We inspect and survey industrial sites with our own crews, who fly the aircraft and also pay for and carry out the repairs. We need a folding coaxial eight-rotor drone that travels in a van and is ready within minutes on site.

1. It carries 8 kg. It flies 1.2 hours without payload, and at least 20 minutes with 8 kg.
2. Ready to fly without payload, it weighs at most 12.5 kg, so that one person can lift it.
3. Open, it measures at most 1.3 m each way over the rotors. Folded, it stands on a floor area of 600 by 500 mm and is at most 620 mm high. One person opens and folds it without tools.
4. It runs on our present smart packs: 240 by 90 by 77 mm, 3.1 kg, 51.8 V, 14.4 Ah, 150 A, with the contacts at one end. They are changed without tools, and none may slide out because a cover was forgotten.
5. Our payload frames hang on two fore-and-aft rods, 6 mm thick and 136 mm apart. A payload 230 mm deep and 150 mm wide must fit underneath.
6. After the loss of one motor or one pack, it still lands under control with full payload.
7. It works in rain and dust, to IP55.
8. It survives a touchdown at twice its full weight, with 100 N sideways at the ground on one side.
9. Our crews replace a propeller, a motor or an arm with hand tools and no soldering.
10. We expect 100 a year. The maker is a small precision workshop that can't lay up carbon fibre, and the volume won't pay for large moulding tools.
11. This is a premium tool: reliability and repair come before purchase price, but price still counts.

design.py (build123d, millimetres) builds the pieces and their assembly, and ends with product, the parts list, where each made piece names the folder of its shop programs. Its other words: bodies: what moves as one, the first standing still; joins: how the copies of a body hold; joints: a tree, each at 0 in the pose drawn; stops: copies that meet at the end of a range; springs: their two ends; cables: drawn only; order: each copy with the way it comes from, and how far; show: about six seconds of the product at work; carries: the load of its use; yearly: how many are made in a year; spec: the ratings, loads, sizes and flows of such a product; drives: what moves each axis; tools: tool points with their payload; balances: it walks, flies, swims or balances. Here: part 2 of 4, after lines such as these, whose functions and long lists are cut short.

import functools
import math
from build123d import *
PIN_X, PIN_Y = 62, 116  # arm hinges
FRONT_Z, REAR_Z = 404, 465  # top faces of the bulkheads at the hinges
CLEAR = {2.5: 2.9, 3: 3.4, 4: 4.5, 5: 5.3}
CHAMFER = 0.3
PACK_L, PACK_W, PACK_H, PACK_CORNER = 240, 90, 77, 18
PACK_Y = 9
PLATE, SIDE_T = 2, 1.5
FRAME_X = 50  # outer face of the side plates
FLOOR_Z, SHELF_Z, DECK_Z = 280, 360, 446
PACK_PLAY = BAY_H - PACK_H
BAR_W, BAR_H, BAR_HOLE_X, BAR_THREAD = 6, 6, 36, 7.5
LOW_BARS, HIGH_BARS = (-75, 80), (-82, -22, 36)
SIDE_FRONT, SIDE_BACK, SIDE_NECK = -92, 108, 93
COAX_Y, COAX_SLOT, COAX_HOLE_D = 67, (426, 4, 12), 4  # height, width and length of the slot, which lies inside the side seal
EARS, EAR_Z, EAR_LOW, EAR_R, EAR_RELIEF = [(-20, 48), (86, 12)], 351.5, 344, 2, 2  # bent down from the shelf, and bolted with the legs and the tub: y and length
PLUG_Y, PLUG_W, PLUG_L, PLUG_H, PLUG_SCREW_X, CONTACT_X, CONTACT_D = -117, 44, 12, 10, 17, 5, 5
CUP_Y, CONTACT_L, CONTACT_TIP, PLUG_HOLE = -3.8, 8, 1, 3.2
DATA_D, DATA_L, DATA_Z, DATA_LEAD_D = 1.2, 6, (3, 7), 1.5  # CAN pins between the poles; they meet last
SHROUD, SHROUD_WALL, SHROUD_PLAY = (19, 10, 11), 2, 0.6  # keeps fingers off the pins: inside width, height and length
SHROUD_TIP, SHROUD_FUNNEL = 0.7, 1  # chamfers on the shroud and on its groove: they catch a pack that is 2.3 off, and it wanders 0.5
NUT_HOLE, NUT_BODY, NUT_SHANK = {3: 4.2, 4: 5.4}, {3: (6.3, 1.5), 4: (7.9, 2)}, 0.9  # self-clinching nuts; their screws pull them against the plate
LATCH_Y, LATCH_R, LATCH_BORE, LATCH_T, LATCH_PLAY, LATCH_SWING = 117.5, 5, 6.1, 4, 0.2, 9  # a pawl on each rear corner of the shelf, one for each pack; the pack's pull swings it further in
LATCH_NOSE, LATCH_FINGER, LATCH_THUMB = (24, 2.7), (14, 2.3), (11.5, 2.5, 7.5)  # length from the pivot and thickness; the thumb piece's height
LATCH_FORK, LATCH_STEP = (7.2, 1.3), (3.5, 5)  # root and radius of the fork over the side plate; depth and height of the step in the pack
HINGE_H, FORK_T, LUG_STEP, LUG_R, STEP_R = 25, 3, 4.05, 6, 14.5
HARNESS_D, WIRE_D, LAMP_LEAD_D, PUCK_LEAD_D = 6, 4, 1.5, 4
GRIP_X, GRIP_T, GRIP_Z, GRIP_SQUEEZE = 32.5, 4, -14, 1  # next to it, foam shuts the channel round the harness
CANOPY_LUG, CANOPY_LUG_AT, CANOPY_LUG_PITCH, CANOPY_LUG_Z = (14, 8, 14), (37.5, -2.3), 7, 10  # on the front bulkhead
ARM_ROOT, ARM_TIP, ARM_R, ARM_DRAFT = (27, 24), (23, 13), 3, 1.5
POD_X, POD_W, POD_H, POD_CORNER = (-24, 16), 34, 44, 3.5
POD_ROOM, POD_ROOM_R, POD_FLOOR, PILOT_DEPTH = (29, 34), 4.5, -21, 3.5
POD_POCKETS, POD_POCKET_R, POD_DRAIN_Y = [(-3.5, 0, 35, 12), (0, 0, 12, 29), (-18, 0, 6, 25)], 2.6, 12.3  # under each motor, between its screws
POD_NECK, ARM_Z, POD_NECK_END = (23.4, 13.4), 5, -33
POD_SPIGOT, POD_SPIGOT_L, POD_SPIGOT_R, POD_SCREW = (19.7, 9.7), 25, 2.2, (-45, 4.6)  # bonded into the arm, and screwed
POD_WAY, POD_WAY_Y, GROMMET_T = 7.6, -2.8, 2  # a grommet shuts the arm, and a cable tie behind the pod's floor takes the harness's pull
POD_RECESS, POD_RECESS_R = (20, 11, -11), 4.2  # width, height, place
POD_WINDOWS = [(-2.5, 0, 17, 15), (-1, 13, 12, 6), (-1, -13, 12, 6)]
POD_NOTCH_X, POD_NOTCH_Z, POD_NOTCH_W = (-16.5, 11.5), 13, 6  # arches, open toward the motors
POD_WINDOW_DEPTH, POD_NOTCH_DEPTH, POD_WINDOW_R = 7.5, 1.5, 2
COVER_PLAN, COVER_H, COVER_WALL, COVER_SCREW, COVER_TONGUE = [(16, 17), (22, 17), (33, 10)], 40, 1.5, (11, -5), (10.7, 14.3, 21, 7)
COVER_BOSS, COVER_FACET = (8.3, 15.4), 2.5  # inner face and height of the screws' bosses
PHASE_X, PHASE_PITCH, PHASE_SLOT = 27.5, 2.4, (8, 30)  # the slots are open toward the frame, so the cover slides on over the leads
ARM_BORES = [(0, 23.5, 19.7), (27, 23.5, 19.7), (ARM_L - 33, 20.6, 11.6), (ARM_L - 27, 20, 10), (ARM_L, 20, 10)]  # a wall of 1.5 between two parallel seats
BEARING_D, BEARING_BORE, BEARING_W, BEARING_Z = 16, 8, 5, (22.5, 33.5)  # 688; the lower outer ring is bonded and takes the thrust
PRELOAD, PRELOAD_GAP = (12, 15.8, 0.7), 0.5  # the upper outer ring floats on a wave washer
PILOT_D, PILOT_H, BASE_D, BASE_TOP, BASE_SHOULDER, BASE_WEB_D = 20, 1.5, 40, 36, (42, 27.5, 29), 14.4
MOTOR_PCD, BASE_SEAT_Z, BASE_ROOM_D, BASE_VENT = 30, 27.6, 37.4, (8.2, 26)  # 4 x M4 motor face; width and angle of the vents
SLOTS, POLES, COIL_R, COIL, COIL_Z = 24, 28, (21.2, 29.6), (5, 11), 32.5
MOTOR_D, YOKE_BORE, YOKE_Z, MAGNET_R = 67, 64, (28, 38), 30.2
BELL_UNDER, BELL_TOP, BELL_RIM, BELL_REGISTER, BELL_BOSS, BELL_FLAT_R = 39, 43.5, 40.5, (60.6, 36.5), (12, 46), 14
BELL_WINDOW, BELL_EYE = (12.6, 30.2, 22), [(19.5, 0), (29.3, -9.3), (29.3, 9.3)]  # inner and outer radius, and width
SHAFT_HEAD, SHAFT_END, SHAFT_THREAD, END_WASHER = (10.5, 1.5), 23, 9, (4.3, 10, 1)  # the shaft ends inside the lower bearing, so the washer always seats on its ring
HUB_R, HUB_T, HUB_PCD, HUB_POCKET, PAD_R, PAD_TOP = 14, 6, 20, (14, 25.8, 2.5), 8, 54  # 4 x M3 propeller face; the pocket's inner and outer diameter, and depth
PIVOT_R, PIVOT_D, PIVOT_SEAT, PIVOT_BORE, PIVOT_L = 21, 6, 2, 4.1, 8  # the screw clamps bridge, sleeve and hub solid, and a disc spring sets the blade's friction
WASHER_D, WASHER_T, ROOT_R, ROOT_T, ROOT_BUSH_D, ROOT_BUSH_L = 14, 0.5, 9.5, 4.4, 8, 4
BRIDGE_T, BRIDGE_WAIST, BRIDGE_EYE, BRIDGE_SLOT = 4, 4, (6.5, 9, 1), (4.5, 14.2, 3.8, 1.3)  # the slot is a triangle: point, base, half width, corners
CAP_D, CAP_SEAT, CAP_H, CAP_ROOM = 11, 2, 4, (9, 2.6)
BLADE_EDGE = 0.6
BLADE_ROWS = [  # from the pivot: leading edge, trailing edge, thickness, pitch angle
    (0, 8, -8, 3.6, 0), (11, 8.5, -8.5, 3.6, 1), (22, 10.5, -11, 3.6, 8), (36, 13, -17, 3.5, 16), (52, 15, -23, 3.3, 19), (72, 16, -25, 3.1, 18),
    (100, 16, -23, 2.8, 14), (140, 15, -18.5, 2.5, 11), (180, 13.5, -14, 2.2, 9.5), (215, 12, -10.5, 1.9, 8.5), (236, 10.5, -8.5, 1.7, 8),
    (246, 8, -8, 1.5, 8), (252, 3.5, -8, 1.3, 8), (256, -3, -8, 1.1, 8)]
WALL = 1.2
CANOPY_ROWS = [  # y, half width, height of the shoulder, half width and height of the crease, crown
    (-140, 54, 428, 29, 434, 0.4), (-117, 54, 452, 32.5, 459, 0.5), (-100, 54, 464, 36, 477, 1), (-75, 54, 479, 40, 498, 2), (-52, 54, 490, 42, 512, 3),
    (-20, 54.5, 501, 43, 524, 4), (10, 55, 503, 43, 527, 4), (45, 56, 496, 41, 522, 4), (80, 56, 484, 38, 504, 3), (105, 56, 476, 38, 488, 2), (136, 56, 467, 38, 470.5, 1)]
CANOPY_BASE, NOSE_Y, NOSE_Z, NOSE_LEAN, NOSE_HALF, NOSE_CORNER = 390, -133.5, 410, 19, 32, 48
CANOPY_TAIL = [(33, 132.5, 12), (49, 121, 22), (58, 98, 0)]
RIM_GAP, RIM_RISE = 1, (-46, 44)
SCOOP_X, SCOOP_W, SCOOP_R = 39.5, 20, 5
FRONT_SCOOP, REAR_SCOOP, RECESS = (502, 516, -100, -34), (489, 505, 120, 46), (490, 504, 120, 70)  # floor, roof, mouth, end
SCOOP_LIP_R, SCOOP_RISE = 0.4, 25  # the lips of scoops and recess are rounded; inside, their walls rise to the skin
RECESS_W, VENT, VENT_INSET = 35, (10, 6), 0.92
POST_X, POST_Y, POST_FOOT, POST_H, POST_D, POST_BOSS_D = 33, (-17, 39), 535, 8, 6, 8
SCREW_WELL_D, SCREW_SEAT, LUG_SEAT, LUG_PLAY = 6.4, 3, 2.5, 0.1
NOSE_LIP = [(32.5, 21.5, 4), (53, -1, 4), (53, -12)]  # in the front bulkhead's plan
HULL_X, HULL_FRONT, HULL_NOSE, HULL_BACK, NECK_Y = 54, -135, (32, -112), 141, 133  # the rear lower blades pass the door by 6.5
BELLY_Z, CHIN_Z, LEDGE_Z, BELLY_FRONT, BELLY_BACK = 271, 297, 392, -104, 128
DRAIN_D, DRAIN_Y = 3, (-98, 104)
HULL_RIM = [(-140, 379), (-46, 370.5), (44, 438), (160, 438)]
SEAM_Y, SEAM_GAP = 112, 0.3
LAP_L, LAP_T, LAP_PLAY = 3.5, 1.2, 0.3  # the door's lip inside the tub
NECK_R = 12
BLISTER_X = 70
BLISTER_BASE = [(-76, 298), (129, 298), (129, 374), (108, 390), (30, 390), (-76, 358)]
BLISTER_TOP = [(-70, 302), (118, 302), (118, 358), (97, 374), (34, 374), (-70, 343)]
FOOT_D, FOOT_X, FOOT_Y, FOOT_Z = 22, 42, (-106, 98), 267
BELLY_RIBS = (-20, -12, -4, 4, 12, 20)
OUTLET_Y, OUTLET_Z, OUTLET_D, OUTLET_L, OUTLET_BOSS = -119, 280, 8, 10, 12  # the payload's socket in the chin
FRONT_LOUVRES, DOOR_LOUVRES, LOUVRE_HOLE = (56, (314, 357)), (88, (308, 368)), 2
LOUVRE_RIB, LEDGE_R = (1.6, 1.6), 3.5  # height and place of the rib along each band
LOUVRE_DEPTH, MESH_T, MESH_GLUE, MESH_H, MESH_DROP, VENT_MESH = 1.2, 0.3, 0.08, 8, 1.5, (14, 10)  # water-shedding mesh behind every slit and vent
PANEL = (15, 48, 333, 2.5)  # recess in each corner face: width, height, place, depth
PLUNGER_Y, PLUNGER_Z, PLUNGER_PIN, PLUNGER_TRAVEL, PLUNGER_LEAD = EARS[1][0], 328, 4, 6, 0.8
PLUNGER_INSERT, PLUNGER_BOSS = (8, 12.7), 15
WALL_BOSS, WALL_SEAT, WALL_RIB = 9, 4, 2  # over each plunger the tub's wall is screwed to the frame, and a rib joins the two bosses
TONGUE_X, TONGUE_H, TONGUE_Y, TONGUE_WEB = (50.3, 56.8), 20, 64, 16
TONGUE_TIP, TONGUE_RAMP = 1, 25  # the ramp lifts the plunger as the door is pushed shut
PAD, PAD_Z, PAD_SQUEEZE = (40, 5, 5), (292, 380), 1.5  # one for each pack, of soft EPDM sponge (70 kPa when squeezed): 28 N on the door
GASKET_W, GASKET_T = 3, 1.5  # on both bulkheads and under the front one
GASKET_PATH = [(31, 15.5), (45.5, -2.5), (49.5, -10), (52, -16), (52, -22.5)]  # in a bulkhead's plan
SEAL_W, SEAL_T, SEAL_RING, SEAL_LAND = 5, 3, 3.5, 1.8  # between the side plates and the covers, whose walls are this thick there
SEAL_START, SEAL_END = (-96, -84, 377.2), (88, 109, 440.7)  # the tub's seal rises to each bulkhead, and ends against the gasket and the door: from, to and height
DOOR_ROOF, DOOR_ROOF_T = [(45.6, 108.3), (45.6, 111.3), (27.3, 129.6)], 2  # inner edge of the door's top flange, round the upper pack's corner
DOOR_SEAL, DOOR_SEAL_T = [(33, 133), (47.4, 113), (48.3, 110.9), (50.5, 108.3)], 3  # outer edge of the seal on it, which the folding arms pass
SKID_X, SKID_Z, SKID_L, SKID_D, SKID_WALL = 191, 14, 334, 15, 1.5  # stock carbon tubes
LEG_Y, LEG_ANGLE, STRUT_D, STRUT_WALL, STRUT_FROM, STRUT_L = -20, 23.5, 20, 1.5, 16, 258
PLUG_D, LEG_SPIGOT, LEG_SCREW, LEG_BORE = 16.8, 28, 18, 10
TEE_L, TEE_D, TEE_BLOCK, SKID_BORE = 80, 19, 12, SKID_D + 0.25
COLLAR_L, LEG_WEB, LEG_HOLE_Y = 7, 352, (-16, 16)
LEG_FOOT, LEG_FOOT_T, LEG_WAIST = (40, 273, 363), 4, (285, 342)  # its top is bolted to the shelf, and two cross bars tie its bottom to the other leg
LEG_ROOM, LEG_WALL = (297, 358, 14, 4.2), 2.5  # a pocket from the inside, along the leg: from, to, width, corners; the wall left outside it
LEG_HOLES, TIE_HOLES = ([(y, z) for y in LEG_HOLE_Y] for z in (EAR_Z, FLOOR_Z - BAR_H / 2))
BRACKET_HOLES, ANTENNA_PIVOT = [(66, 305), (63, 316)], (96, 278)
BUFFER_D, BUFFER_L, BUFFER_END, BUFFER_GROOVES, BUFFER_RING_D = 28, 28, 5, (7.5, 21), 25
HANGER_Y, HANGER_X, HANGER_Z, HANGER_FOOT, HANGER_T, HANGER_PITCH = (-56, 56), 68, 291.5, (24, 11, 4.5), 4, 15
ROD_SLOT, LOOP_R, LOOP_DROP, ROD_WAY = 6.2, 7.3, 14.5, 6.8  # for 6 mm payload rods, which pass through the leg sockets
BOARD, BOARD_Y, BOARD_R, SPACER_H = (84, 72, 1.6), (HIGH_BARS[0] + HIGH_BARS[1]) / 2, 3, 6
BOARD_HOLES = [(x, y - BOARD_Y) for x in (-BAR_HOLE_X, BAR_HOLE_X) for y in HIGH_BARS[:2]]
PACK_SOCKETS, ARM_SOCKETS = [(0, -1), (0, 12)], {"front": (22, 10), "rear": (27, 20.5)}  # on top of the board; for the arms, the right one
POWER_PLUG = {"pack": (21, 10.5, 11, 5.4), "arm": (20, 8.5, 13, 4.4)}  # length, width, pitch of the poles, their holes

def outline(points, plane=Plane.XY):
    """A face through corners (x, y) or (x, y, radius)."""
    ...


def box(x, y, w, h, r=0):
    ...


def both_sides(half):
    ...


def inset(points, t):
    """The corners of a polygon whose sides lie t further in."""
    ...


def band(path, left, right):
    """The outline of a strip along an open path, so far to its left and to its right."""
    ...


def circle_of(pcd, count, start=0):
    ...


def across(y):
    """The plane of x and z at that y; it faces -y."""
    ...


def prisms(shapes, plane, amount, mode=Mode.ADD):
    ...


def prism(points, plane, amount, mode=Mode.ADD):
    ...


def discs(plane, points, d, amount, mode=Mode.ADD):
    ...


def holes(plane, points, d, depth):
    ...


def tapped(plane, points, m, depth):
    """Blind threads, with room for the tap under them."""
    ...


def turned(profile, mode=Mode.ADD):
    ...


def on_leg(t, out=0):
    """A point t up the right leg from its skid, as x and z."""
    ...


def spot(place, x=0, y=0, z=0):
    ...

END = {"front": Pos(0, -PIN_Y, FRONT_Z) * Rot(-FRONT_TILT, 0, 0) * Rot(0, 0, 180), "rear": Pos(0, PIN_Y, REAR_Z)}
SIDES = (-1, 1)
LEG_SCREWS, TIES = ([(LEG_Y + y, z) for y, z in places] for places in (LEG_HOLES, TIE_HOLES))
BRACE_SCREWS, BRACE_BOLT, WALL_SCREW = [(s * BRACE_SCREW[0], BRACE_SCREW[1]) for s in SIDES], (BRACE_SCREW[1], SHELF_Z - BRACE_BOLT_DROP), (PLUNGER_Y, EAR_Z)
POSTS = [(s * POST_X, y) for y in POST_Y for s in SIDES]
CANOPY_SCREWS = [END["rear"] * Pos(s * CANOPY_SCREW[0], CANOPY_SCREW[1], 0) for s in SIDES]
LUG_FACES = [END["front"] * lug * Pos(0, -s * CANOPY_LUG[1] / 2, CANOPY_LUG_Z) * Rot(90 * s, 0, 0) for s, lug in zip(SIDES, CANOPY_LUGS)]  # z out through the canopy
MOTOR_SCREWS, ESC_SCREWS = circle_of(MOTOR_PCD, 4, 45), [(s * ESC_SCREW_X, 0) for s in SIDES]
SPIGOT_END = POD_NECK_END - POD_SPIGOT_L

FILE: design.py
def make_pod_frame():
    with BuildPart() as p:
        (x0, x1), w, c = POD_X, POD_W / 2, POD_CORNER
        prism([(x0, -w + c), (x0 + c, -w), (x1, -w), (x1, w), (x0 + c, w), (x0, w - c)], Plane.XY.offset(-POD_H / 2), POD_H)
        prism(box(0, 0, *POD_ROOM, POD_ROOM_R), Plane.YZ.offset(x1), POD_FLOOR - x1, Mode.SUBTRACT)
        inner = Plane.YZ.offset(x0)
        prism(box(0, ARM_Z, *POD_NECK, ARM_R), inner, POD_NECK_END - x0)
        prism(box(0, ARM_Z, *POD_SPIGOT, POD_SPIGOT_R), Plane.YZ.offset(POD_NECK_END), -POD_SPIGOT_L)
        holes(Plane.YZ.offset(POD_FLOOR), [(POD_WAY_Y, ARM_Z)], POD_WAY, POD_FLOOR - SPIGOT_END)
        prism(box(0, POD_RECESS[2], *POD_RECESS[:2], POD_RECESS_R), inner, POD_FLOOR - x0, Mode.SUBTRACT)
        for s in SIDES:
            face = Plane((0, 0, s * POD_H / 2), (1, 0, 0), (0, 0, s))
            holes(face, [(0, 0)], PILOT_D, PILOT_DEPTH)
            for pocket in POD_POCKETS:
                prism(box(*pocket, POD_POCKET_R), face, -PILOT_DEPTH, Mode.SUBTRACT)
            holes(face, [*ESC_SCREWS, *((0, k * POD_DRAIN_Y) for k in SIDES)], CLEAR[2.5], POD_H / 2 - 10)
            holes(face, MOTOR_SCREWS, 4, POD_H / 2 - 10)
            prisms([box(*q, POD_WINDOW_R) for q in POD_WINDOWS], across(s * w), s * POD_WINDOW_DEPTH, Mode.SUBTRACT)
            arches = [box(x, k * POD_H / 2, POD_NOTCH_W, POD_H - 2 * POD_NOTCH_Z, POD_NOTCH_W / 2) for x in POD_NOTCH_X for k in SIDES]
            prisms(arches, across(s * w), s * POD_NOTCH_DEPTH, Mode.SUBTRACT)
        holes(across(-w), [COVER_SCREW], 2.5, POD_W)
        holes(Plane.XY.offset(ARM_Z + POD_SPIGOT[1] / 2), [POD_SCREW], 4, POD_SPIGOT[1])
    return p.part


def cover_body(t):
    """The pod's cover as a solid, t inside its skin."""
    plan = [*((x, -y) for x, y in COVER_PLAN), *reversed(COVER_PLAN)]
    with BuildPart() as p:
        prism([(x if 0 < k < len(plan) - 1 else POD_X[1], y) for k, (x, y, r) in enumerate(inset(plan, t))], Plane.XY.offset(t - COVER_H / 2), COVER_H - 2 * t)
        chamfer([edge for edge in p.edges().filter_by(Plane.XY) if edge.center().X > POD_X[1] + 1], COVER_FACET - 0.6 * t)
    return p.part


def make_pod_cover():
    with BuildPart() as p:
        add(cover_body(0))
        add(cover_body(COVER_WALL), mode=Mode.SUBTRACT)
        y0, y1, high, x0 = COVER_TONGUE
        for s in SIDES:
            prism([(x0, s * y0), (x0, s * y1), (POD_X[1], s * y1), (POD_X[1], s * 16), (22, s * 16), (28, s * 12), (28, s * y0)], Plane.XY.offset(-high / 2), high)
            prism([(x0, s * y0), (x0, s * COVER_BOSS[0]), (POD_X[1], s * COVER_BOSS[0]), (POD_X[1] + 4, s * y0)], Plane.XY.offset(-COVER_BOSS[1] / 2), COVER_BOSS[1])
        holes(across(-POD_W / 2), [COVER_SCREW], 1.8, POD_W)
        wide, end = PHASE_SLOT
        prism(box(POD_X[1], 0, 2 * (end - POD_X[1]), wide, 1), Plane.XY.offset(COVER_H / 2), -COVER_H, Mode.SUBTRACT)
    return p.part


def make_pod_grommet():
    with BuildPart() as p:
        prism(box(0, 0, *ARM_BORES[-1][1:], 2), Plane.XY, GROMMET_T)
        d = HARNESS_D - GRIP_SQUEEZE
        prism(box(POD_WAY_Y, 0, d + LAMP_LEAD_D, d, d / 2), Plane.XY, GROMMET_T, Mode.SUBTRACT)
    return p.part


# ---- Motor
BASE_FOOT = POD_H / 2
BASE_NOSE = BEARING_Z[1] + BEARING_W
PILOT_FIT, STATOR_FIT, BEARING_SEAT = PILOT_D - 0.06, BASE_D - 0.06, BEARING_D + 0.02  # the seats are G7


def base_profile():
    c, pilot, body, bore, web, (ring, z0, z1) = CHAMFER, PILOT_FIT / 2, STATOR_FIT / 2, BEARING_SEAT / 2, BASE_WEB_D / 2, BASE_SHOULDER
    low, lower_top = BASE_FOOT - PILOT_H, BEARING_Z[0] + BEARING_W
    return [(bore + c, low), (pilot - c, low), (pilot, low + c), (pilot, BASE_FOOT), (body, BASE_FOOT), (body, z0), (ring / 2, z0), (ring / 2, z1), (body, z1),
            (body, BASE_TOP - c), (body - c, BASE_TOP), (pilot, BASE_TOP), (pilot, BASE_NOSE), (bore + c, BASE_NOSE), (bore, BASE_NOSE - c),
            (bore, BEARING_Z[1] - PRELOAD_GAP), (web, BEARING_Z[1] - PRELOAD_GAP), (web, lower_top), (bore, lower_top), (bore, low + c)]


def make_motor_base():
    with BuildPart() as p:
        turned(base_profile())
        top = Plane.XY.offset(BASE_TOP)
        turned([(PILOT_FIT / 2, BASE_SEAT_Z), (BASE_ROOM_D / 2, BASE_SEAT_Z), (BASE_ROOM_D / 2, BASE_TOP), (PILOT_FIT / 2, BASE_TOP)], Mode.SUBTRACT)
        holes(top, MOTOR_SCREWS, CLEAR[4], BASE_TOP - BASE_FOOT)
        wide, angle = BASE_VENT
        with BuildSketch(top) as vent, PolarLocations(0, 4):
            SlotArc(Edge.make_circle((PILOT_D + BASE_ROOM_D) / 4, start_angle=-angle / 2, end_angle=angle / 2), wide)
        extrude(vent.sketch, BASE_FOOT - BASE_TOP, mode=Mode.SUBTRACT)
    return p.part


HUB_SCREWS = circle_of(HUB_PCD, 4, 45)
REGISTER_FIT, BOSS_FIT, BELL_BORE = YOKE_BORE - 0.06, BELL_BOSS[0] - 0.05, BEARING_BORE  # H7


def bell_profile():
    c, bore, boss, top, rim, (inner, low) = CHAMFER, BELL_BORE / 2, BOSS_FIT / 2, BELL_BOSS[1], MOTOR_D / 2, BELL_REGISTER
    return [(bore, BELL_UNDER + c), (bore + c, BELL_UNDER), (inner / 2, BELL_UNDER), (inner / 2, low), (REGISTER_FIT / 2 - c, low), (REGISTER_FIT / 2, low + c),
            (REGISTER_FIT / 2, YOKE_Z[1]), (rim, YOKE_Z[1]), (rim, BELL_RIM - 0.5), (rim - 0.5, BELL_RIM), (BELL_FLAT_R, BELL_TOP), (boss, BELL_TOP),
            (boss, top - c), (boss - c, top), (bore + c, top), (bore, top - c)]


def make_motor_bell():
    with BuildPart() as p:
        turned(bell_profile())
        face = Plane.XY.offset(BELL_TOP)
        near, far, wide = BELL_WINDOW
        window = [(near, -wide / 2, 4.2), (far, -wide / 2, wide / 2), (far, wide / 2, wide / 2), (near, wide / 2, 4.2)]
        for shape, start in ((window, 45), ([(*q, 1.6) for q in BELL_EYE], 0)):
            opening = extrude(outline(shape, face), BELL_UNDER - BELL_TOP, mode=Mode.PRIVATE)
            with PolarLocations(0, 4, start):
                add(opening, mode=Mode.SUBTRACT)
        holes(face, HUB_SCREWS, 3, BELL_TOP - BELL_UNDER)
    return p.part


SHAFT_FIT, SHAFT_SEAT, SHAFT_STEP = BEARING_BORE - 0.006, BELL_BORE + 0.03, BELL_UNDER + 0.5  # g5 in the bearings, pressed in the bell


def shaft_profile(stock=0):
    (head, thick), z, r, seat = SHAFT_HEAD, BELL_BOSS[1], SHAFT_FIT / 2 + stock, SHAFT_SEAT / 2 + stock
    return [(0, z + thick), (head / 2 - CHAMFER, z + thick), (head / 2, z + thick - CHAMFER), (head / 2, z), (seat, z), (seat, SHAFT_STEP), (r, SHAFT_STEP),
            (r, SHAFT_END + 0.5 + stock), (r - 0.5 - stock, SHAFT_END), (0, SHAFT_END)]


def make_motor_shaft():
    with BuildPart() as p:
        turned(shaft_profile())
        tapped(Plane((0, 0, SHAFT_END), z_dir=(0, 0, -1)), [(0, 0)], 4, SHAFT_THREAD)
    return p.part


def make_stator():
    """A bought wound stator; the core and its 24 coils."""
    with BuildPart() as p:
        core = 2 * (COIL_Z - BASE_SHOULDER[2])
        turned(box(BASE_D / 2 + 0.8, COIL_Z, 1.6, core))
        coil = extrude(outline(box(0, COIL_Z, *COIL, 2), Plane.YZ.offset(COIL_R[0])), COIL_R[1] - COIL_R[0], mode=Mode.PRIVATE)
        with PolarLocations(0, SLOTS, 180 / SLOTS):
            add(coil)
    return p.part


def make_magnet_ring():
    with BuildPart() as p:
        turned(box((MOTOR_D + YOKE_BORE) / 4, sum(YOKE_Z) / 2, (MOTOR_D - YOKE_BORE) / 2, YOKE_Z[1] - YOKE_Z[0]))
        with Locations((0, 0, YOKE_Z[0] + 0.5)), PolarLocations(MAGNET_R + 1, POLES):
            Box(2, 5.4, 7.5, align=(Align.CENTER, Align.CENTER, Align.MIN))
    return p.part


# ---- Propeller
PIVOTS = [(s * PIVOT_R, 0) for s in SIDES]


def make_prop_hub():
    with BuildPart() as p:
        lean = math.asin((HUB_R - PAD_R) / PIVOT_R)
        tip, waist = PIVOT_R + PAD_R / math.sin(lean), HUB_R / math.cos(lean)
        prism([(tip, 0, PAD_R), (0, waist, HUB_R), (-tip, 0, PAD_R), (0, -waist, HUB_R)], Plane.XY.offset(BELL_TOP), HUB_T)
        top = Plane.XY.offset(BELL_TOP + HUB_T)
        discs(top, PIVOTS, WASHER_D + 1, PAD_TOP - BELL_TOP - HUB_T)
        holes(top, [(0, 0)], BELL_BOSS[0], HUB_T)
        inner, outer, deep = HUB_POCKET
        turned(box((inner + outer) / 4, BELL_TOP + HUB_T - deep / 2, (outer - inner) / 2, deep), Mode.SUBTRACT)
        holes(top, HUB_SCREWS, CLEAR[3], HUB_T)
        holes(Plane.XY.offset(PAD_TOP), PIVOTS, PIVOT_D, PIVOT_SEAT)
        holes(Plane.XY.offset(PAD_TOP), PIVOTS, 4, PAD_TOP - BELL_TOP)
    return p.part


def make_prop_bridge():
    with BuildPart() as p:
        end, (eye, dish, deep) = PIVOT_R + PAD_R, BRIDGE_EYE
        prism(both_sides([(3, -eye, 4), (7, -BRIDGE_WAIST, 3.5), (PIVOT_R - 2, -PAD_R, 6), (end, -PAD_R, PAD_R - 0.5), (end, PAD_R, PAD_R - 0.5),
                          (PIVOT_R - 2, PAD_R, 6), (7, BRIDGE_WAIST, 3.5), (3, eye, 4)]), Plane.XY, BRIDGE_T)
        top = Plane.XY.offset(BRIDGE_T)
        holes(top, [(0, 0)], dish, deep)
        holes(top, PIVOTS, CAP_D, CAP_SEAT)
        holes(top, PIVOTS, PIVOT_BORE, BRIDGE_T)
        a, b, w, r = BRIDGE_SLOT
        prisms([[(s * a, 0, r), (s * b, -w, r), (s * b, w, r)] for s in SIDES], top, -BRIDGE_T, Mode.SUBTRACT)
    return p.part


CAP_FIT = CAP_D - 0.08


def cap_profile():
    r, (room, deep) = CAP_FIT / 2, CAP_ROOM
    return [(0, deep), (room / 2, deep), (room / 2, 0), (r, 0), (r, CAP_H - 0.8), (r - 0.8, CAP_H), (0, CAP_H)]


def make_pivot_cap():
    with BuildPart() as p:
        turned(cap_profile())
    return p.part


def blade_section(hand, x, lead, trail, thick, pitch):
    """An aerofoil with blunt edges; hand is 1 for a blade that turns anticlockwise."""
    slope, e = math.tan(math.radians(pitch)), BLADE_EDGE / 2
    hump = thick - BLADE_EDGE
    under = hump * max(0.1, 0.5 - x / 100)  # even about its chord at the root, flat underneath further out

    def skin(side, rise):
        return [Vector(x, hand * (y := lead + (trail - lead) * u), y * slope + side * (e + rise * f)) for u, f in ((0, 0), (0.12, 0.66), (0.33, 1), (0.65, 0.72), (1, 0))]

    top, bottom = skin(1, hump - under), skin(-1, under)
    knots = [0, 0.12, 0.33, 0.65, 1]
    return Face(Wire([Edge.make_spline(top, parameters=knots), Edge.make_line(top[-1], bottom[-1]),
                      Edge.make_spline(bottom, parameters=knots), Edge.make_line(bottom[0], top[0])]))


def blade(hand):
    loft([blade_section(hand, *row) for row in BLADE_ROWS])
    h, lean = ROOT_T / 2, 0.1
    turned([(0, -h), (ROOT_R - lean, -h), (ROOT_R, 0), (ROOT_R - lean, h), (0, h)])
    holes(Plane.XY.offset(ROOT_T), [(0, 0)], ROOT_BUSH_D + 0.1, 2 * ROOT_T)


def make_blade_ccw():
    with BuildPart() as p:
        blade(1)
    return p.part


def make_blade_cw():
    with BuildPart() as p:
        blade(-1)
    return p.part


# ---- Covers
def canopy_section(k, t):
    y, half, shoulder, top, crease, crown = CANOPY_ROWS[k]
    a, b = CANOPY_ROWS[max(k - 1, 0)], CANOPY_ROWS[min(k + 1, len(CANOPY_ROWS) - 1)]
    drop = t * math.hypot(1, (b[4] - a[4]) / (b[0] - a[0]))
    facet = math.atan2(crease - shoulder, half - top)
    side = [(half - t, CANOPY_BASE - t), (half - t, shoulder - drop * math.tan(math.pi / 4 - facet / 2)), (top - t * math.tan(facet / 2), crease - drop)]
    right, left = ([Vector(s * x, y, z) for x, z in side] for s in (1, -1))
    return Face(Wire([Edge.make_line(*right[:2]), Edge.make_line(*right[1:]), Edge.make_three_point_arc(right[2], (0, y, crease + crown - drop), left[2]),
                      Edge.make_line(left[2], left[1]), Edge.make_line(left[1], left[0]), Edge.make_line(left[0], right[0])]))


@functools.cache
def canopy_body(t):
    """The canopy as a solid, t inside its skin."""
    with BuildPart() as p:
        loft([canopy_section(k, t) for k in range(len(CANOPY_ROWS))])
        prism(inset(both_sides([(58, -150, 0), *reversed(CANOPY_TAIL)]), t), Plane.XY.offset(380), 170, Mode.INTERSECT)
        lean = math.tan(math.radians(NOSE_LEAN))
        corner = math.tan(math.radians(NOSE_CORNER))
        nose = Plane((0, NOSE_Y, NOSE_Z), z_dir=(0, 1, -lean))
        split(bisect_by=nose.offset(t), keep=Keep.TOP)
        for s in SIDES:
            split(bisect_by=Plane((s * NOSE_HALF, NOSE_Y, NOSE_Z), z_dir=(-s * corner, 1, -lean)).offset(t), keep=Keep.TOP)
    return p.part


DUCTS = [(s * SCOOP_X, SCOOP_W, SCOOP_R, *duct) for duct in (FRONT_SCOOP, REAR_SCOOP) for s in SIDES] + [(0, RECESS_W, 2, *RECESS)]


def ducts(grow, rise=0):
    """The four scoops and the recess for the puck's lead."""
    return [Solid.extrude(outline(box(x, (floor + roof + rise) / 2, w + 2 * grow, roof + rise - floor + 2 * grow, r + grow), across(mouth)), (0, end - mouth - math.copysign(grow, mouth), 0))
            for x, w, r, floor, roof, mouth, end in DUCTS]


VENTS = [Pos(x * VENT_INSET, end - math.copysign(WALL, mouth), (floor + roof) / 2) * Rot(math.copysign(90, mouth), 0, 0) for x, w, r, floor, roof, mouth, end in DUCTS]  # z into the canopy


def vents():
    return [Solid.extrude(outline(box(x * VENT_INSET, (floor + roof) / 2, *VENT, 2), across(end)), (0, -math.copysign(WALL + 0.5, mouth), 0)) for x, w, r, floor, roof, mouth, end in DUCTS]


def wells(d, z0, z1, places=CANOPY_SCREWS):
    return [Solid.make_cylinder(d / 2, z1 - z0, Plane(place).offset(z0)) for place in places]


def make_canopy_lug():
    with BuildPart() as p:
        length, thick, high = CANOPY_LUG
        prism(box(CANOPY_LUG_PITCH / 2, 0, length, thick), Plane.XY, high)
        holes(Plane.XY.offset(high), [(CANOPY_LUG_PITCH, 0)], CLEAR[3], high)
        holes(across(-thick / 2), [(0, CANOPY_LUG_Z)], 3, thick)
    return p.part


GASKET_LINE = [*((-x, y) for x, y in reversed(GASKET_PATH)), *GASKET_PATH]
GASKET_LAND = band(GASKET_LINE, 10, GASKET_W / 2)


def canopy_rim(front, rear):
    """The canopy's lower edge as y and z, between two places along the body."""
    return [*(spot(END["front"], 0, -PIN_Y - y, RIM_GAP)[1:] for y in (front, RIM_RISE[0])), (RIM_RISE[1], REAR_Z + RIM_GAP), (rear, REAR_Z + RIM_GAP)]


def feather_edges(part):
    """The edges at which two faces meet at less than 60 degrees."""
    normals = {}
    for face in part.faces():
        for edge in face.edges():
            normals.setdefault(edge, []).append(face.normal_at(edge @ 0.5))
    return [edge for edge, pair in normals.items() if pair[0].get_angle(pair[-1]) > 120]

def make_canopy():
    with BuildPart() as room:
        add(canopy_body(WALL))
        for s in SIDES:
            prism(band(canopy_rim(-100, 100), SEAL_W + 3, 3), Plane.YZ.offset(s * (HULL_X - SEAL_LAND)), s * 10, Mode.SUBTRACT)  # land for the seal
        for end in END.values():
            prism(GASKET_LAND, Plane(end), RIM_GAP + 2, Mode.SUBTRACT)
        add([*ducts(WALL, SCOOP_RISE), *wells(SCREW_WELL_D + 3, 0, 55), *(Solid.make_cylinder(POST_BOSS_D / 2 + 1, 16, Plane((*q, POST_FOOT - 16))) for q in POSTS)], mode=Mode.SUBTRACT)
        for face in LUG_FACES:
            prism(box(0, 0, 9, 2 * CANOPY_LUG_Z), Plane(face).offset(LUG_PLAY), 12, Mode.SUBTRACT)
    with BuildPart() as p:
        add(canopy_body(0))
        add(ducts(0), mode=Mode.SUBTRACT)
        fillet(feather_edges(p.part), SCOOP_LIP_R)
        prism(both_sides(NOSE_LIP), Plane(END["front"]), RIM_GAP + 2)
        prism([*canopy_rim(-150, 150), (150, 370), (-150, 370)], Plane.YZ.offset(-70), 140, Mode.SUBTRACT)
        add(room.part, mode=Mode.SUBTRACT)
        add([*wells(7, 0, SCREW_SEAT - 1), *(Solid.make_cylinder(POST_BOSS_D / 2, 14, Plane((*q, POST_FOOT - 14))) for q in POSTS)])
        inserts = [Solid.make_cylinder(2, 6, Plane((*q, POST_FOOT - 6))) for q in POSTS]  # for M3 heat-set inserts
        add([*inserts, *wells(SCREW_WELL_D, SCREW_SEAT, 70), *wells(CLEAR[3], 0, SCREW_SEAT), *vents()], mode=Mode.SUBTRACT)
        add([*wells(SCREW_WELL_D, LUG_SEAT, 12, LUG_FACES), *wells(CLEAR[3], 0, LUG_SEAT, LUG_FACES)], mode=Mode.SUBTRACT)
    return p.part


def corner_face(s):
    """The slanted face between the tub's nose and side; z points out of it."""
    (x, y), out = HULL_NOSE, Vector(s * (HULL_NOSE[1] - HULL_FRONT), HULL_NOSE[0] - HULL_X).normalized()
    return Plane((s * (x + HULL_X) / 2, (HULL_FRONT + y) / 2, PANEL[2]), (-out.Y, out.X, 0), out)


@functools.cache
def hull_body(t):
    """Tub and door as one solid, t inside their skin."""
    tail = [(HULL_X, HULL_BACK - 12), (HULL_X - 5, HULL_BACK, 5)]
    with BuildPart() as p:
        prism(inset(both_sides([(HULL_NOSE[0], HULL_FRONT, 2.5), (HULL_X, HULL_NOSE[1], 2.5), *tail]), t), Plane.XY.offset(CHIN_Z + t), 160)
        prism(inset(both_sides([(20, HULL_FRONT), (HULL_X, HULL_NOSE[1] + 14), *tail]), t), Plane.XY.offset(CHIN_Z + t), -40)
        side = [(HULL_FRONT - 10, CHIN_Z + 8.5), (BELLY_FRONT, BELLY_Z), (BELLY_BACK, BELLY_Z), (HULL_BACK + 2, CHIN_Z + 2), (HULL_BACK + 0.2, LEDGE_Z - 1, LEDGE_R), (NECK_Y, LEDGE_Z + 1, 6), (NECK_Y, 470), (HULL_FRONT - 10, 470)]
        prism(inset(side, t), Plane.YZ.offset(-70), 140, Mode.INTERSECT)
        for s in SIDES:
            neck = [(s * 24, NECK_Y - t), (s * (34 - 0.4 * t), NECK_Y - t, NECK_R - t), (s * (HULL_X + 6), NECK_Y - 25 - 1.4 * t), (s * (HULL_X + 6), HULL_BACK), (s * 24, HULL_BACK)]
            prism(neck, Plane.XY.offset(LEDGE_Z + 1.5 - 1.5 * t), 70, Mode.SUBTRACT)
            base = inset(BLISTER_BASE, 1.4 * t)
            loft([outline(base, Plane.YZ.offset(s * HULL_X)), outline(inset(BLISTER_TOP, 0.5 * t), Plane.YZ.offset(s * (BLISTER_X - t)))], ruled=True)
            if t:
                prism(base, Plane.YZ.offset(s * HULL_X), -s * 2 * t)
    return p.part


def leg_notch(grow):
    low, high = BELLY_Z - 5, LEG_FOOT[2] + 1 + grow
    return box(LEG_Y, (low + high) / 2, LEG_FOOT[0] + 2 + 2 * grow, high - low, 2 + grow)


def louvres(plane, w, heights):
    """Sunken bands, each with a rib over two slits between three holes; the plane lies in the wall's outside."""
    prisms([box(0, z, w, 8, 1.5) for z in heights], plane, -LOUVRE_DEPTH, Mode.SUBTRACT)
    prisms([box(0, z + LOUVRE_RIB[1], w - 2 * LOUVRE_HOLE, LOUVRE_RIB[0]) for z in heights], plane, -LOUVRE_DEPTH)
    end = w / 2 - LOUVRE_HOLE
    prisms([box(s * end / 2, z - 2, end - 3 * LOUVRE_HOLE, 2) for z in heights for s in SIDES], plane, -5, Mode.SUBTRACT)
    holes(plane, [(k * end, z - 2) for z in heights for k in (-1, 0, 1)], LOUVRE_HOLE, 5)


@functools.cache
def hull():
    with BuildPart() as room:
        add(hull_body(WALL))
        for s in SIDES:
            discs(Plane.XY.offset(BELLY_Z + 2 * WALL), [(s * FOOT_X, FOOT_Y[0])], FOOT_D - 2 * WALL, CHIN_Z - BELLY_Z)
            land = Plane.YZ.offset(s * (HULL_X - SEAL_LAND))
            prism(leg_notch(SEAL_LAND), land, s * 20, Mode.SUBTRACT)
            prism(band([*HULL_RIM[:3], (SEAM_Y - LAP_L - LAP_PLAY, HULL_RIM[2][1])], 1, SEAL_W + 2), land, s * SEAL_LAND, Mode.SUBTRACT)
            prisms([box(y, HANGER_Z, *(size + 2 * SEAL_RING + 1 for size in HANGER_FOOT[:2])) for y in HANGER_Y], land, s * SEAL_LAND, Mode.SUBTRACT)
            prism(box(s * FRAME_X, LEG_Y, 2 * SEAL_W, LEG_FOOT[0] + 2 * SEAL_W), Plane.XY.offset(BELLY_Z), SEAL_LAND, Mode.SUBTRACT)
            prism(box(0, 0, PANEL[0] + 2 * WALL, PANEL[1] + 2 * WALL, 3), corner_face(s), -PANEL[3] - WALL, Mode.SUBTRACT)
        for y, (w, heights), inward in ((HULL_FRONT, FRONT_LOUVRES, -1), (HULL_BACK, DOOR_LOUVRES, 1)):
            for z in heights:
                prism(box(0, z, w + 3, 11), across(y), inward * (WALL + LOUVRE_DEPTH), Mode.SUBTRACT)
    with BuildPart() as p:
        add(hull_body(0))
        for s in SIDES:
            discs(Plane.XY.offset(FOOT_Z), [(s * FOOT_X, FOOT_Y[0])], FOOT_D, CHIN_Z - FOOT_Z + 1)
            discs(Plane.XY.offset(FOOT_Z), [(s * FOOT_X, FOOT_Y[1])], FOOT_D, BELLY_Z - FOOT_Z + 1)
        fillet(p.faces().filter_by(Plane.XY).group_by(Axis.Z)[0].edges(), 3)
        rib = [(HULL_FRONT + 2, CHIN_Z), (HULL_FRONT + 2, CHIN_Z - 5, 2), (BELLY_FRONT - 4, BELLY_Z), (BELLY_FRONT + 1, BELLY_Z), (BELLY_FRONT + 1, BELLY_Z + 1)]
        extrude([outline(rib, Plane.YZ.offset(x - 2)) for x in BELLY_RIBS], 4)
        discs(Plane.XY.offset(OUTLET_Z), [(0, OUTLET_Y)], OUTLET_BOSS, OUTLET_L)
        add(room.part, mode=Mode.SUBTRACT)
        prism([*HULL_RIM, (160, 480), (-140, 480)], Plane.YZ.offset(-75), 150, Mode.SUBTRACT)
        louvres(across(HULL_FRONT), *FRONT_LOUVRES)
        louvres(Plane((0, HULL_BACK, 0), (-1, 0, 0), (0, 1, 0)), *DOOR_LOUVRES)
    return p.part


TUB_SCREWS = [(s * BAR_HOLE_X, y) for y in (*LOW_BARS, *(y for y, z in TIES)) for s in SIDES]
COAX_OUT = (61, 12)


def make_battery_tub():
    with BuildPart() as land:  # for the gasket under the front bulkhead
        prism(GASKET_LAND, Plane(END["front"]).offset(-HINGE_H - RIM_GAP), -3)
        add(hull_body(0), mode=Mode.INTERSECT)
    with BuildPart() as p:
        add(hull())
        split(bisect_by=across(SEAM_Y), keep=Keep.TOP)
        add(land.part)
        for s in SIDES:
            wall = Plane.YZ.offset(s * FRAME_X)
            prism(leg_notch(0), wall, s * 25, Mode.SUBTRACT)
            prism(box(0, 0, *PANEL[:2], 2), corner_face(s), -PANEL[3], Mode.SUBTRACT)
            prisms([box(y, HANGER_Z, HANGER_FOOT[0] + 1, HANGER_FOOT[1] + 1) for y in HANGER_Y], wall, s * 10, Mode.SUBTRACT)
            blister = Plane.YZ.offset(s * (BLISTER_X - 1))
            end = SEAM_Y - LAP_L - LAP_PLAY
            guides = [box((TONGUE_Y + end) / 2, PLUNGER_Z + k * (TONGUE_H / 2 + 1.3), end - TONGUE_Y, 2) for k in SIDES]  # for the door's tongue
            prisms(guides, blister, s * (HULL_X - 1 - BLISTER_X))
            deep, skin = s * (1 - PLUNGER_INSERT[1]), Plane.YZ.offset(s * BLISTER_X)
            discs(blister, [(PLUNGER_Y, PLUNGER_Z)], PLUNGER_BOSS, deep)
            prism(box(PLUNGER_Y, (PLUNGER_Z + EAR_Z) / 2, WALL_RIB, EAR_Z - PLUNGER_Z), blister, deep)
            discs(blister, [WALL_SCREW], WALL_BOSS, s * (FRAME_X + 1 - BLISTER_X))
            discs(skin, [(PLUNGER_Y, PLUNGER_Z)], PLUNGER_INSERT[0] + 1, s * (TONGUE_X[1] - BLISTER_X), Mode.SUBTRACT)  # for an M8 heat-set insert
            discs(skin, [WALL_SCREW], SCREW_WELL_D, s * (FRAME_X + WALL_SEAT - BLISTER_X), Mode.SUBTRACT)
            discs(skin, [WALL_SCREW], CLEAR[3], s * (FRAME_X - BLISTER_X), Mode.SUBTRACT)
            holes(Plane.XY.offset(CHIN_Z + 9), [(s * COAX_OUT[0], COAX_OUT[1])], COAX_HOLE_D, 10)
        discs(Plane.XY.offset(BELLY_Z), TUB_SCREWS, 10, FLOOR_Z - BAR_H - BELLY_Z)
        holes(Plane.XY.offset(FLOOR_Z), TUB_SCREWS, CLEAR[3], FLOOR_Z - BELLY_Z)
        holes(Plane.XY.offset(FLOOR_Z), [(0, y) for y in DRAIN_Y], DRAIN_D, FLOOR_Z - BELLY_Z)
        discs(Plane.XY.offset(OUTLET_Z), [(0, OUTLET_Y)], OUTLET_D + 0.3, OUTLET_L + 2, Mode.SUBTRACT)
        holes(Plane.XY.offset(OUTLET_Z), [(0, OUTLET_Y)], OUTLET_BOSS - 1, OUTLET_Z - BELLY_Z)
    return p.part


PAD_Y = PACK_Y + PACK_L / 2 + PAD[2] - PAD_SQUEEZE


def make_battery_door():
    rim, seam = HULL_RIM[-1][1], across(SEAM_Y + SEAM_GAP)
    with BuildPart() as lip:
        prism(box(0, (BELLY_Z + rim) / 2, 2 * BLISTER_X, rim - BELLY_Z), seam, -LAP_L)
        extrude(section(hull_body(WALL + LAP_PLAY), seam, mode=Mode.PRIVATE), LAP_L + SEAM_GAP, seam.z_dir)
        opening, root = (section(hull_body(t), seam, mode=Mode.PRIVATE).face() for t in (WALL + LAP_PLAY + LAP_T, WALL - 0.2))
        extrude(opening, 2 * LAP_L, seam.z_dir, both=True, mode=Mode.SUBTRACT)
        loft([opening.moved(Pos(0, 1, 0)), root.moved(Pos(0, LAP_L, 0))], ruled=True, mode=Mode.SUBTRACT)
        split(bisect_by=Plane.XY.offset(rim), keep=Keep.BOTTOM)
    with BuildPart() as inside:
        add(lip.part)
        prisms([box(0, z, *PAD[:2]) for z in PAD_Z], across(PAD_Y), PAD_Y - HULL_BACK)
        lap, front = HULL_X - WALL - LAP_PLAY, DOOR_ROOF[0][1]
        prism(both_sides([*reversed(DOOR_ROOF), (lap, front), (lap, SEAM_Y + SEAM_GAP), (HULL_X, SEAM_Y + SEAM_GAP), (HULL_X, NECK_Y)]), Plane.XY.offset(rim), -DOOR_ROOF_T)
        for s in SIDES:
            x = s * (TONGUE_X[0] + 10)
            prism(box(x, PLUNGER_Z, 20, TONGUE_H), seam, -3)
            prisms([box(x, PLUNGER_Z + k * (TONGUE_H - WALL) / 2, 20, WALL) for k in (-1, 0, 1)], seam, -TONGUE_WEB)
        add(hull_body(WALL - 0.4), mode=Mode.INTERSECT)
    with BuildPart() as p:
        add(hull())
        split(bisect_by=seam, keep=Keep.BOTTOM)
        add(inside.part)
        (x0, x1), low, high = TONGUE_X, PLUNGER_Z - TONGUE_H / 2, PLUNGER_Z + TONGUE_H / 2
        ramp, r = (x1 - x0 - TONGUE_TIP) / math.tan(math.radians(TONGUE_RAMP)), PLUNGER_PIN / 2 + 0.3
        for s in SIDES:
            tongue = Plane.YZ.offset(s * x0)
            prism([(TONGUE_Y, low, 4), (SEAM_Y + 2, low), (SEAM_Y + 2, high), (TONGUE_Y, high, 4)], tongue, s * (x1 - x0))
            prism([(s * (x0 + TONGUE_TIP), TONGUE_Y), (s * x1, TONGUE_Y + ramp), (s * x1, TONGUE_Y)], Plane.XY.offset(low), TONGUE_H, Mode.SUBTRACT)
            discs(tongue, [(PLUNGER_Y, PLUNGER_Z)], 2 * r, s * (x1 - x0), Mode.SUBTRACT)
            add(Solid.make_cone(r + 0.5, r, 0.5, Plane((s * x1, PLUNGER_Y, PLUNGER_Z), z_dir=(-s, 0, 0))), mode=Mode.SUBTRACT)
    return p.part


def make_door_pad():
    with BuildPart() as p:
        prism(box(0, 0, *PAD[:2], 1), Plane.XY, PAD[2])
    return p.part


def make_gasket():
    with BuildPart() as p:
        prism(band(GASKET_LINE, GASKET_W / 2, GASKET_W / 2), Plane.XY, GASKET_T)
    return p.part


def make_side_seal():
    """Under the tub's rim, and round the leg and the hangers; drawn in the product's y and z."""
    front, back = SEAL_START[0], SEAL_END[1]
    (y0, z0), (y1, z1), (y2, z2) = HULL_RIM[:3]
    (w, low, high), foot = LEG_FOOT, HANGER_FOOT
    cutouts = [(LEG_Y, (low + high) / 2, w + 0.6, high - low + 0.6), *((y, HANGER_Z, foot[0] + 0.6, foot[1] + 0.6) for y in HANGER_Y)]
    with BuildPart() as p:
        prism(band([(front, z0 + (z1 - z0) * (front - y0) / (y1 - y0)), (y1, z1), (y2, z2), (back, z2)], -1, SEAL_W + 1), Plane.XY, SEAL_T)
        for start, end, top in (SEAL_START, SEAL_END):
            prism(box((start + end) / 2, top - SEAL_RING, end - start, 2 * SEAL_RING), Plane.XY, SEAL_T)
        for y, z, length, height in cutouts:
            prism(box(y, z, length + 2 * SEAL_RING, height + 2 * SEAL_RING, 1), Plane.XY, SEAL_T)
        prism(box(0, HANGER_Z, HANGER_Y[1] - HANGER_Y[0], SEAL_W), Plane.XY, SEAL_T)
        for cutout in (*cutouts, (LEG_Y, low - 0.3 - SEAL_W, 2 * w, 2 * SEAL_W)):
            prism(box(*cutout), Plane.XY, SEAL_T, Mode.SUBTRACT)
    return p.part


def make_canopy_seal():
    """Drawn in the product's y and z."""
    with BuildPart() as p:
        prism(band(canopy_rim(-PIN_Y - GASKET_PATH[-1][1], SIDE_NECK), SEAL_W, RIM_GAP), Plane.XY, SEAL_T)
    return p.part


def make_door_seal():
    with BuildPart() as p:
        prism(both_sides([*DOOR_SEAL, *DOOR_ROOF]), Plane.XY, DOOR_SEAL_T)
    return p.part


def make_lead_grommet():
    with BuildPart() as p:
        prism(box(0, 0, *VENT_MESH, 2), Plane.XY, GROMMET_T)
        holes(Plane.XY.offset(GROMMET_T), [(0, 0)], PUCK_LEAD_D, GROMMET_T)
    return p.part


def make_puck_bracket():
    with BuildPart() as p:
        (y0, y1), mid = POST_Y, sum(POST_Y) / 2
        prism(both_sides([(12, mid - 16, 8), (POST_X + 4, y0 - 8, 4), (POST_X + 4, y1 + 8, 4), (12, mid + 16, 8)]), Plane.XY, PLATE)
        top = Plane.XY.offset(PLATE)
        holes(top, POSTS, CLEAR[3], PLATE)
        for s in SIDES:
            prism([(s * 14, mid, 2), (s * (POST_X - 1), y0 + 4, 2), (s * (POST_X - 1), y1 - 4, 2)], top, -PLATE, Mode.SUBTRACT)
    return p.part


# ---- Landing gear
STRUT_TOP = STRUT_FROM + STRUT_L


def rod_slot(x, z, w):
    """The slot for a payload rod, about a hanger's screws at that height."""
    low, high = z - LOOP_DROP - w / 2, z + 1 + (w - ROD_SLOT) / 2
    return box(x, (low + high) / 2, w, high - low, w / 2)


def make_leg_socket():
    """Drawn for the right side, about the leg's plane."""
    with BuildPart() as p:
        w, z0, z1 = LEG_FOOT
        foot, r, top = FRAME_X + LEG_FOOT_T, STRUT_D / 2, STRUT_TOP + COLLAR_L
        prisms([box(0, (a + b) / 2, w, b - a) for a, b in ((z0, LEG_WAIST[0]), (LEG_WAIST[1], z1))], Plane.YZ.offset(FRAME_X), LEG_FOOT_T)
        prism([(FRAME_X, z0), (foot + 1, z0, 4.2), on_leg(top, -r - 4), on_leg(top, r), (foot, LEG_WEB, 4.2), (foot, z1), (FRAME_X, z1)], across(r), STRUT_D)
        prism(rod_slot(HANGER_X, HANGER_Z, ROD_WAY), across(r), STRUT_D, Mode.SUBTRACT)
        (x, z), lean = on_leg(STRUT_TOP), math.radians(LEG_ANGLE)
        shoulder = Plane((x, 0, z), (0, 1, 0), (math.sin(lean), 0, -math.cos(lean)))
        discs(shoulder, [(0, 0)], STRUT_D - 0.4, -COLLAR_L)
        discs(shoulder, [(0, 0)], PLUG_D, LEG_SPIGOT)
        holes(shoulder.offset(LEG_SPIGOT), [(0, 0)], LEG_BORE, LEG_SPIGOT - 6)
        (start, end, wide, corner), (x, z) = LEG_ROOM, on_leg(0, r - LEG_WALL)
        back = Plane((x, 0, z), (-math.sin(lean), 0, math.cos(lean)), (-math.cos(lean), 0, -math.sin(lean)))
        prism(box((start + end) / 2, 0, end - start, wide, corner), back, 2 * STRUT_D, Mode.SUBTRACT)
        holes(across(-r), [on_leg(STRUT_TOP - LEG_SCREW)], 3, STRUT_D)
        holes(across(-r), BRACKET_HOLES, 3, STRUT_D)
        holes(Plane.YZ.offset(foot), LEG_HOLES, CLEAR[4], LEG_FOOT_T)
        holes(Plane.YZ.offset(foot), TIE_HOLES, CLEAR[3], LEG_FOOT_T)
    return p.part


STRUT_HOLES, STRUT_HOLE_D = (LEG_SCREW, STRUT_L - LEG_SCREW), 3.2


def make_strut():
    with BuildPart() as p:
        turned(box((STRUT_D - STRUT_WALL) / 2, STRUT_L / 2, STRUT_WALL, STRUT_L))
        holes(across(-STRUT_D), [(0, z) for z in STRUT_HOLES], STRUT_HOLE_D, 2 * STRUT_D)
    return p.part


def make_skid_tee():
    """The skid runs along y, the strut along z."""
    with BuildPart() as p:
        r = STRUT_D / 2
        discs(across(TEE_L / 2), [(0, 0)], TEE_D, TEE_L)
        prism([(-r, -r, r), (r, -r, r), (r, TEE_BLOCK), (-r, TEE_BLOCK)], across(r), STRUT_D)
        discs(Plane.XY.offset(TEE_BLOCK), [(0, 0)], STRUT_D - 0.4, STRUT_FROM - TEE_BLOCK)
        discs(Plane.XY.offset(STRUT_FROM), [(0, 0)], PLUG_D, LEG_SPIGOT)
        holes(across(-TEE_L / 2), [(0, 0)], SKID_BORE, TEE_L)
        holes(Plane.XY.offset(STRUT_FROM + LEG_SPIGOT), [(0, 0)], LEG_BORE, LEG_SPIGOT)
        holes(across(-r), [(0, STRUT_FROM + LEG_SCREW)], 3, STRUT_D)
    return p.part


def make_skid():
    with BuildPart() as p:
        turned(box((SKID_D - SKID_WALL) / 2, 0, SKID_WALL, SKID_L))
    return p.part


BUFFER_BORE = SKID_D - 0.4


def buffer_profile():
    r, ring, (a, b) = BUFFER_D / 2, BUFFER_RING_D / 2, BUFFER_GROOVES
    grooves = [(ring, a - 1.5, 1), (ring - 2, a, 0.8), (r, a + 2.5, 3), (r, b - 2.5, 3), (ring - 2, b, 0.8), (ring, b + 1.5, 1)]
    return [(0, 0), (ring, 0, 3), *grooves, (ring, BUFFER_L, 2.5), (BUFFER_BORE / 2, BUFFER_L), (BUFFER_BORE / 2, BUFFER_END), (0, BUFFER_END)]


def make_buffer():
    with BuildPart() as p:
        turned(buffer_profile())
    return p.part


def make_antenna_bracket():
    """Drawn in the product's x and z."""
    with BuildPart() as p:
        (x0, z0), (x1, z1), (x, z) = *BRACKET_HOLES, ANTENNA_PIVOT
        prism([(x1 - 5, z1 + 5, 3), (x0 - 4, z0 - 5, 3), (x - 9, z + 12, 5), (x - 6, z - 6, 4), (x + 8, z - 6, 4), (x + 1, z + 16, 8), (x1 + 5, z1 + 5, 3)], Plane.XY, PLATE)
        holes(Plane.XY.offset(PLATE), [*BRACKET_HOLES, ANTENNA_PIVOT], CLEAR[3], PLATE)
    return p.part


def make_payload_hanger():
    """Origin in the middle of its foot's seat."""
    with BuildPart() as p:
        (w, h, t), x = HANGER_FOOT, HANGER_X - FRAME_X
        prism(box(0, 0, w, h), Plane.YZ, t)
        low = -LOOP_DROP - LOOP_R
        prism([(0, h / 2), (0, -h / 2), (t, -h / 2), (t, -1, 2.6), (x - LOOP_R, -1, 2.6), (x - LOOP_R, low, LOOP_R), (x + LOOP_R, low, LOOP_R), (x + LOOP_R, h / 2, 4)], across(HANGER_T / 2), HANGER_T)
        prism(rod_slot(x, 0, ROD_SLOT), across(HANGER_T / 2), HANGER_T, Mode.SUBTRACT)
        holes(Plane.YZ.offset(t), [(s * HANGER_PITCH / 2, 0) for s in SIDES], CLEAR[3], t)
    return p.part


POWER_SOCKETS = {"pack": PACK_SOCKETS, "arm": [(side * ARM_SOCKETS[end][0], ARM_SOCKETS[end][1]) for end in END for side in SIDES]}


def make_power_board():
    with BuildPart() as p:
        prism(box(0, 0, *BOARD[:2], BOARD_R), Plane.XY, BOARD[2])
        top = Plane.XY.offset(BOARD[2])
        holes(top, BOARD_HOLES, 3.2, BOARD[2])
        for kind, (length, wide, pitch, hole) in POWER_PLUG.items():
            holes(top, [(x + s * pitch / 2, y) for x, y in POWER_SOCKETS[kind] for s in SIDES], hole, BOARD[2])
    return p.part


# ---- Bought parts
def key_socket(z, across_flats, depth):
    prism(circle_of(across_flats / math.cos(math.pi / 6), 6), Plane.XY.offset(z), -depth, Mode.SUBTRACT)


def shank(m, length):
    return [(m / 2, 0), (m / 2, 0.12 * m - length), (0.38 * m, -length), (0, -length)]


@functools.cache
def make_button_screw(m, length):
    """ISO 7380"""
    with BuildPart() as p:
        r, h = 0.95 * m if m > 2.5 else 2.35, 0.55 * m
        turned([(0, h), (0.41 * r, h), (0.91 * r, 0.4 * h), (r, 0.15 * h), (r, 0), *shank(m, length)])
        key_socket(h, {2.5: 1.5, 3: 2, 4: 2.5}[m], 0.6 * h)
    return p.part


@functools.cache
def make_cap_screw(m, length):
    """ISO 4762"""
    with BuildPart() as p:
        r = {3: 2.75, 4: 3.5}[m]
        turned([(0, m), (0.9 * r, m), (r, 0.9 * m), (r, 0), *shank(m, length)])
        key_socket(m, {3: 2.5, 4: 3}[m], 0.55 * m)
    return p.part


@functools.cache
def make_set_screw(m, length):
    """ISO 4026"""
    with BuildPart() as p:
        turned([(0, 0), *shank(m, length)])
        key_socket(0, m / 2, 0.6 * m)
    return p.part


def make_tapping_screw():
    with BuildPart() as p:
        turned([(0, 1.8), (1.4, 1.8), (2.1, 1.05), (2.1, 0), (1.1, 0), (1.1, -7.75), (0.2, -9.5), (0, -9.5)])
        for w, h in ((2, 0.5), (0.5, 2)):
            prism(box(0, 0, w, h), Plane.XY.offset(1.8), -1, Mode.SUBTRACT)
    return p.part


@functools.cache
def make_ring(bore, d, h, flange=None):
    """A washer, spacer, bush or bearing ring on z = 0; a flange (diameter, thickness) lies under it."""
    with BuildPart() as p:
        discs(Plane.XY, [(0, 0)], d, h)
        if flange:
            discs(Plane.XY, [(0, 0)], flange[0], -flange[1])
        holes(Plane.XY.offset(h), [(0, 0)], bore, 2 * h)
    return p.part


def make_press_nut(m):
    """Self-clinching."""
    with BuildPart() as p:
        discs(Plane.XY, [(0, 0)], *NUT_BODY[m])
        discs(Plane.XY, [(0, 0)], NUT_HOLE[m], -NUT_SHANK)
        holes(Plane.XY.offset(NUT_BODY[m][1]), [(0, 0)], m, m)
    return p.part


@functools.cache
def make_insert(m, length):
    with BuildPart() as p:
        turned(box(m / 2 + 0.25, -length / 2, 0.5, length))
    return p.part


def make_nut(m):
    """ISO 10511"""
    with BuildPart() as p:
        flats, body, high = {3: (5.5, 2.4, 3.9), 4: (7, 3.2, 5), 5: (8, 4.7, 6.2)}[m]
        prism(circle_of(flats / math.cos(math.pi / 6), 6), Plane.XY, body)
        discs(Plane.XY, [(0, 0)], flats - 0.1 * m, high)
        holes(Plane.XY.offset(high), [(0, 0)], m, high)
    return p.part


def make_disc_spring(bore, outside, thick, dish):
    """Drawn free, with its outer rim on z = 0."""
    with BuildPart() as p:
        turned([(outside / 2, 0), (outside / 2, thick), (bore / 2, thick + dish), (bore / 2, dish)])
    return p.part


def shroud(play=0, sag=0):
    """The section of the hood over a plug's pins; it is open toward the shelf."""
    x, z, t = SHROUD[0] / 2, SHROUD[1], SHROUD_WALL + play
    return [*both_sides([(x + t, 0), (x + t, z + t)]), *reversed(both_sides([(x - play, 0), (x - play, z - play - sag)]))]


def make_pack():
    """Its contact side lies on z = 0."""
    with BuildPart() as p:
        x, y, c = PACK_W / 2, PACK_L / 2, PACK_CORNER
        prism(both_sides([(x - c, -y), (x, c - y), (x, y - c), (x - c, y)]), Plane.XY, PACK_H)
        for d, places in ((CONTACT_D, [(s * CONTACT_X, PLUG_H / 2) for s in SIDES]), (DATA_D, [(0, z) for z in DATA_Z])):  # floating sockets
            prisms([box(u, z - PACK_PLAY / 2, d, d + PACK_PLAY, d / 2) for u, z in places], across(-y), -CONTACT_L - 1, Mode.SUBTRACT)
        prism(shroud(SHROUD_PLAY, PACK_PLAY), across(-y), -SHROUD[2] - 0.5, Mode.SUBTRACT)
        loft([outline(shroud(SHROUD_PLAY + SHROUD_FUNNEL, PACK_PLAY), across(-y)), outline(shroud(SHROUD_PLAY, PACK_PLAY), across(2 * SHROUD_FUNNEL - y))], ruled=True, mode=Mode.SUBTRACT)
        catch, (deep, high) = LATCH_Y - LATCH_NOSE[0] - LATCH_PLAY - PACK_Y, LATCH_STEP
        prisms([box(s * x, y, 2 * deep, 2 * (y - catch)) for s in SIDES], Plane.XY, high, Mode.SUBTRACT)
        prism(box(0, PACK_H / 2, 44, 22, 5), across(y), 4, Mode.SUBTRACT)  # a lip above and below, for the fingers to hook behind
        prism(box(0, PACK_H / 2, 44, 44, 5), across(y - 4), 16, Mode.SUBTRACT)
    return p.part


def make_pack_contact():
    """A pin with a solder cup."""
    with BuildPart() as p:
        discs(across(-PLUG_L / 2), [(0, PLUG_H / 2)], CONTACT_D, -PLUG_L - CONTACT_L)
        chamfer(p.edges().sort_by(Axis.Y)[-1], CONTACT_TIP)
        discs(Plane.XY.offset(PLUG_H / 2), [(0, CUP_Y)], 3.6, PLUG_H / 2)
    return p.part


def make_data_contact():
    with BuildPart() as p:
        discs(across(-PLUG_L / 2), [(0, 0)], DATA_D, -PLUG_L - DATA_L)
        chamfer(p.edges().sort_by(Axis.Y)[-1], DATA_D / 3)
    return p.part


def make_pack_plug():
    with BuildPart() as p:
        prism(box(0, 0, PLUG_W, PLUG_L, 1), Plane.XY, PLUG_H)
        end = PLUG_L / 2 + SHROUD[2]
        loft([outline(shroud(play), across(y)) for play, y in ((0, PLUG_L / 2 - 2), (0, end - 2 * SHROUD_TIP), (-SHROUD_TIP, end))], ruled=True)
        add([*(Pos(s * CONTACT_X, 0, 0) * make_pack_contact() for s in SIDES), *(Pos(0, 0, z) * make_data_contact() for z in DATA_Z)], mode=Mode.SUBTRACT)
        holes(Plane.XY.offset(PLUG_H), [(s * PLUG_SCREW_X, 0) for s in SIDES], PLUG_HOLE, PLUG_H)
    return p.part


def keyed(x, y, w, h):
    """The outline of a plug, with two corners cut off as its key."""
    c = h / 4
    return [(x - w / 2, y - h / 2), (x + w / 2 - c, y - h / 2), (x + w / 2, y - h / 2 + c), (x + w / 2, y + h / 2 - c), (x + w / 2 - c, y + h / 2), (x - w / 2, y + h / 2)]
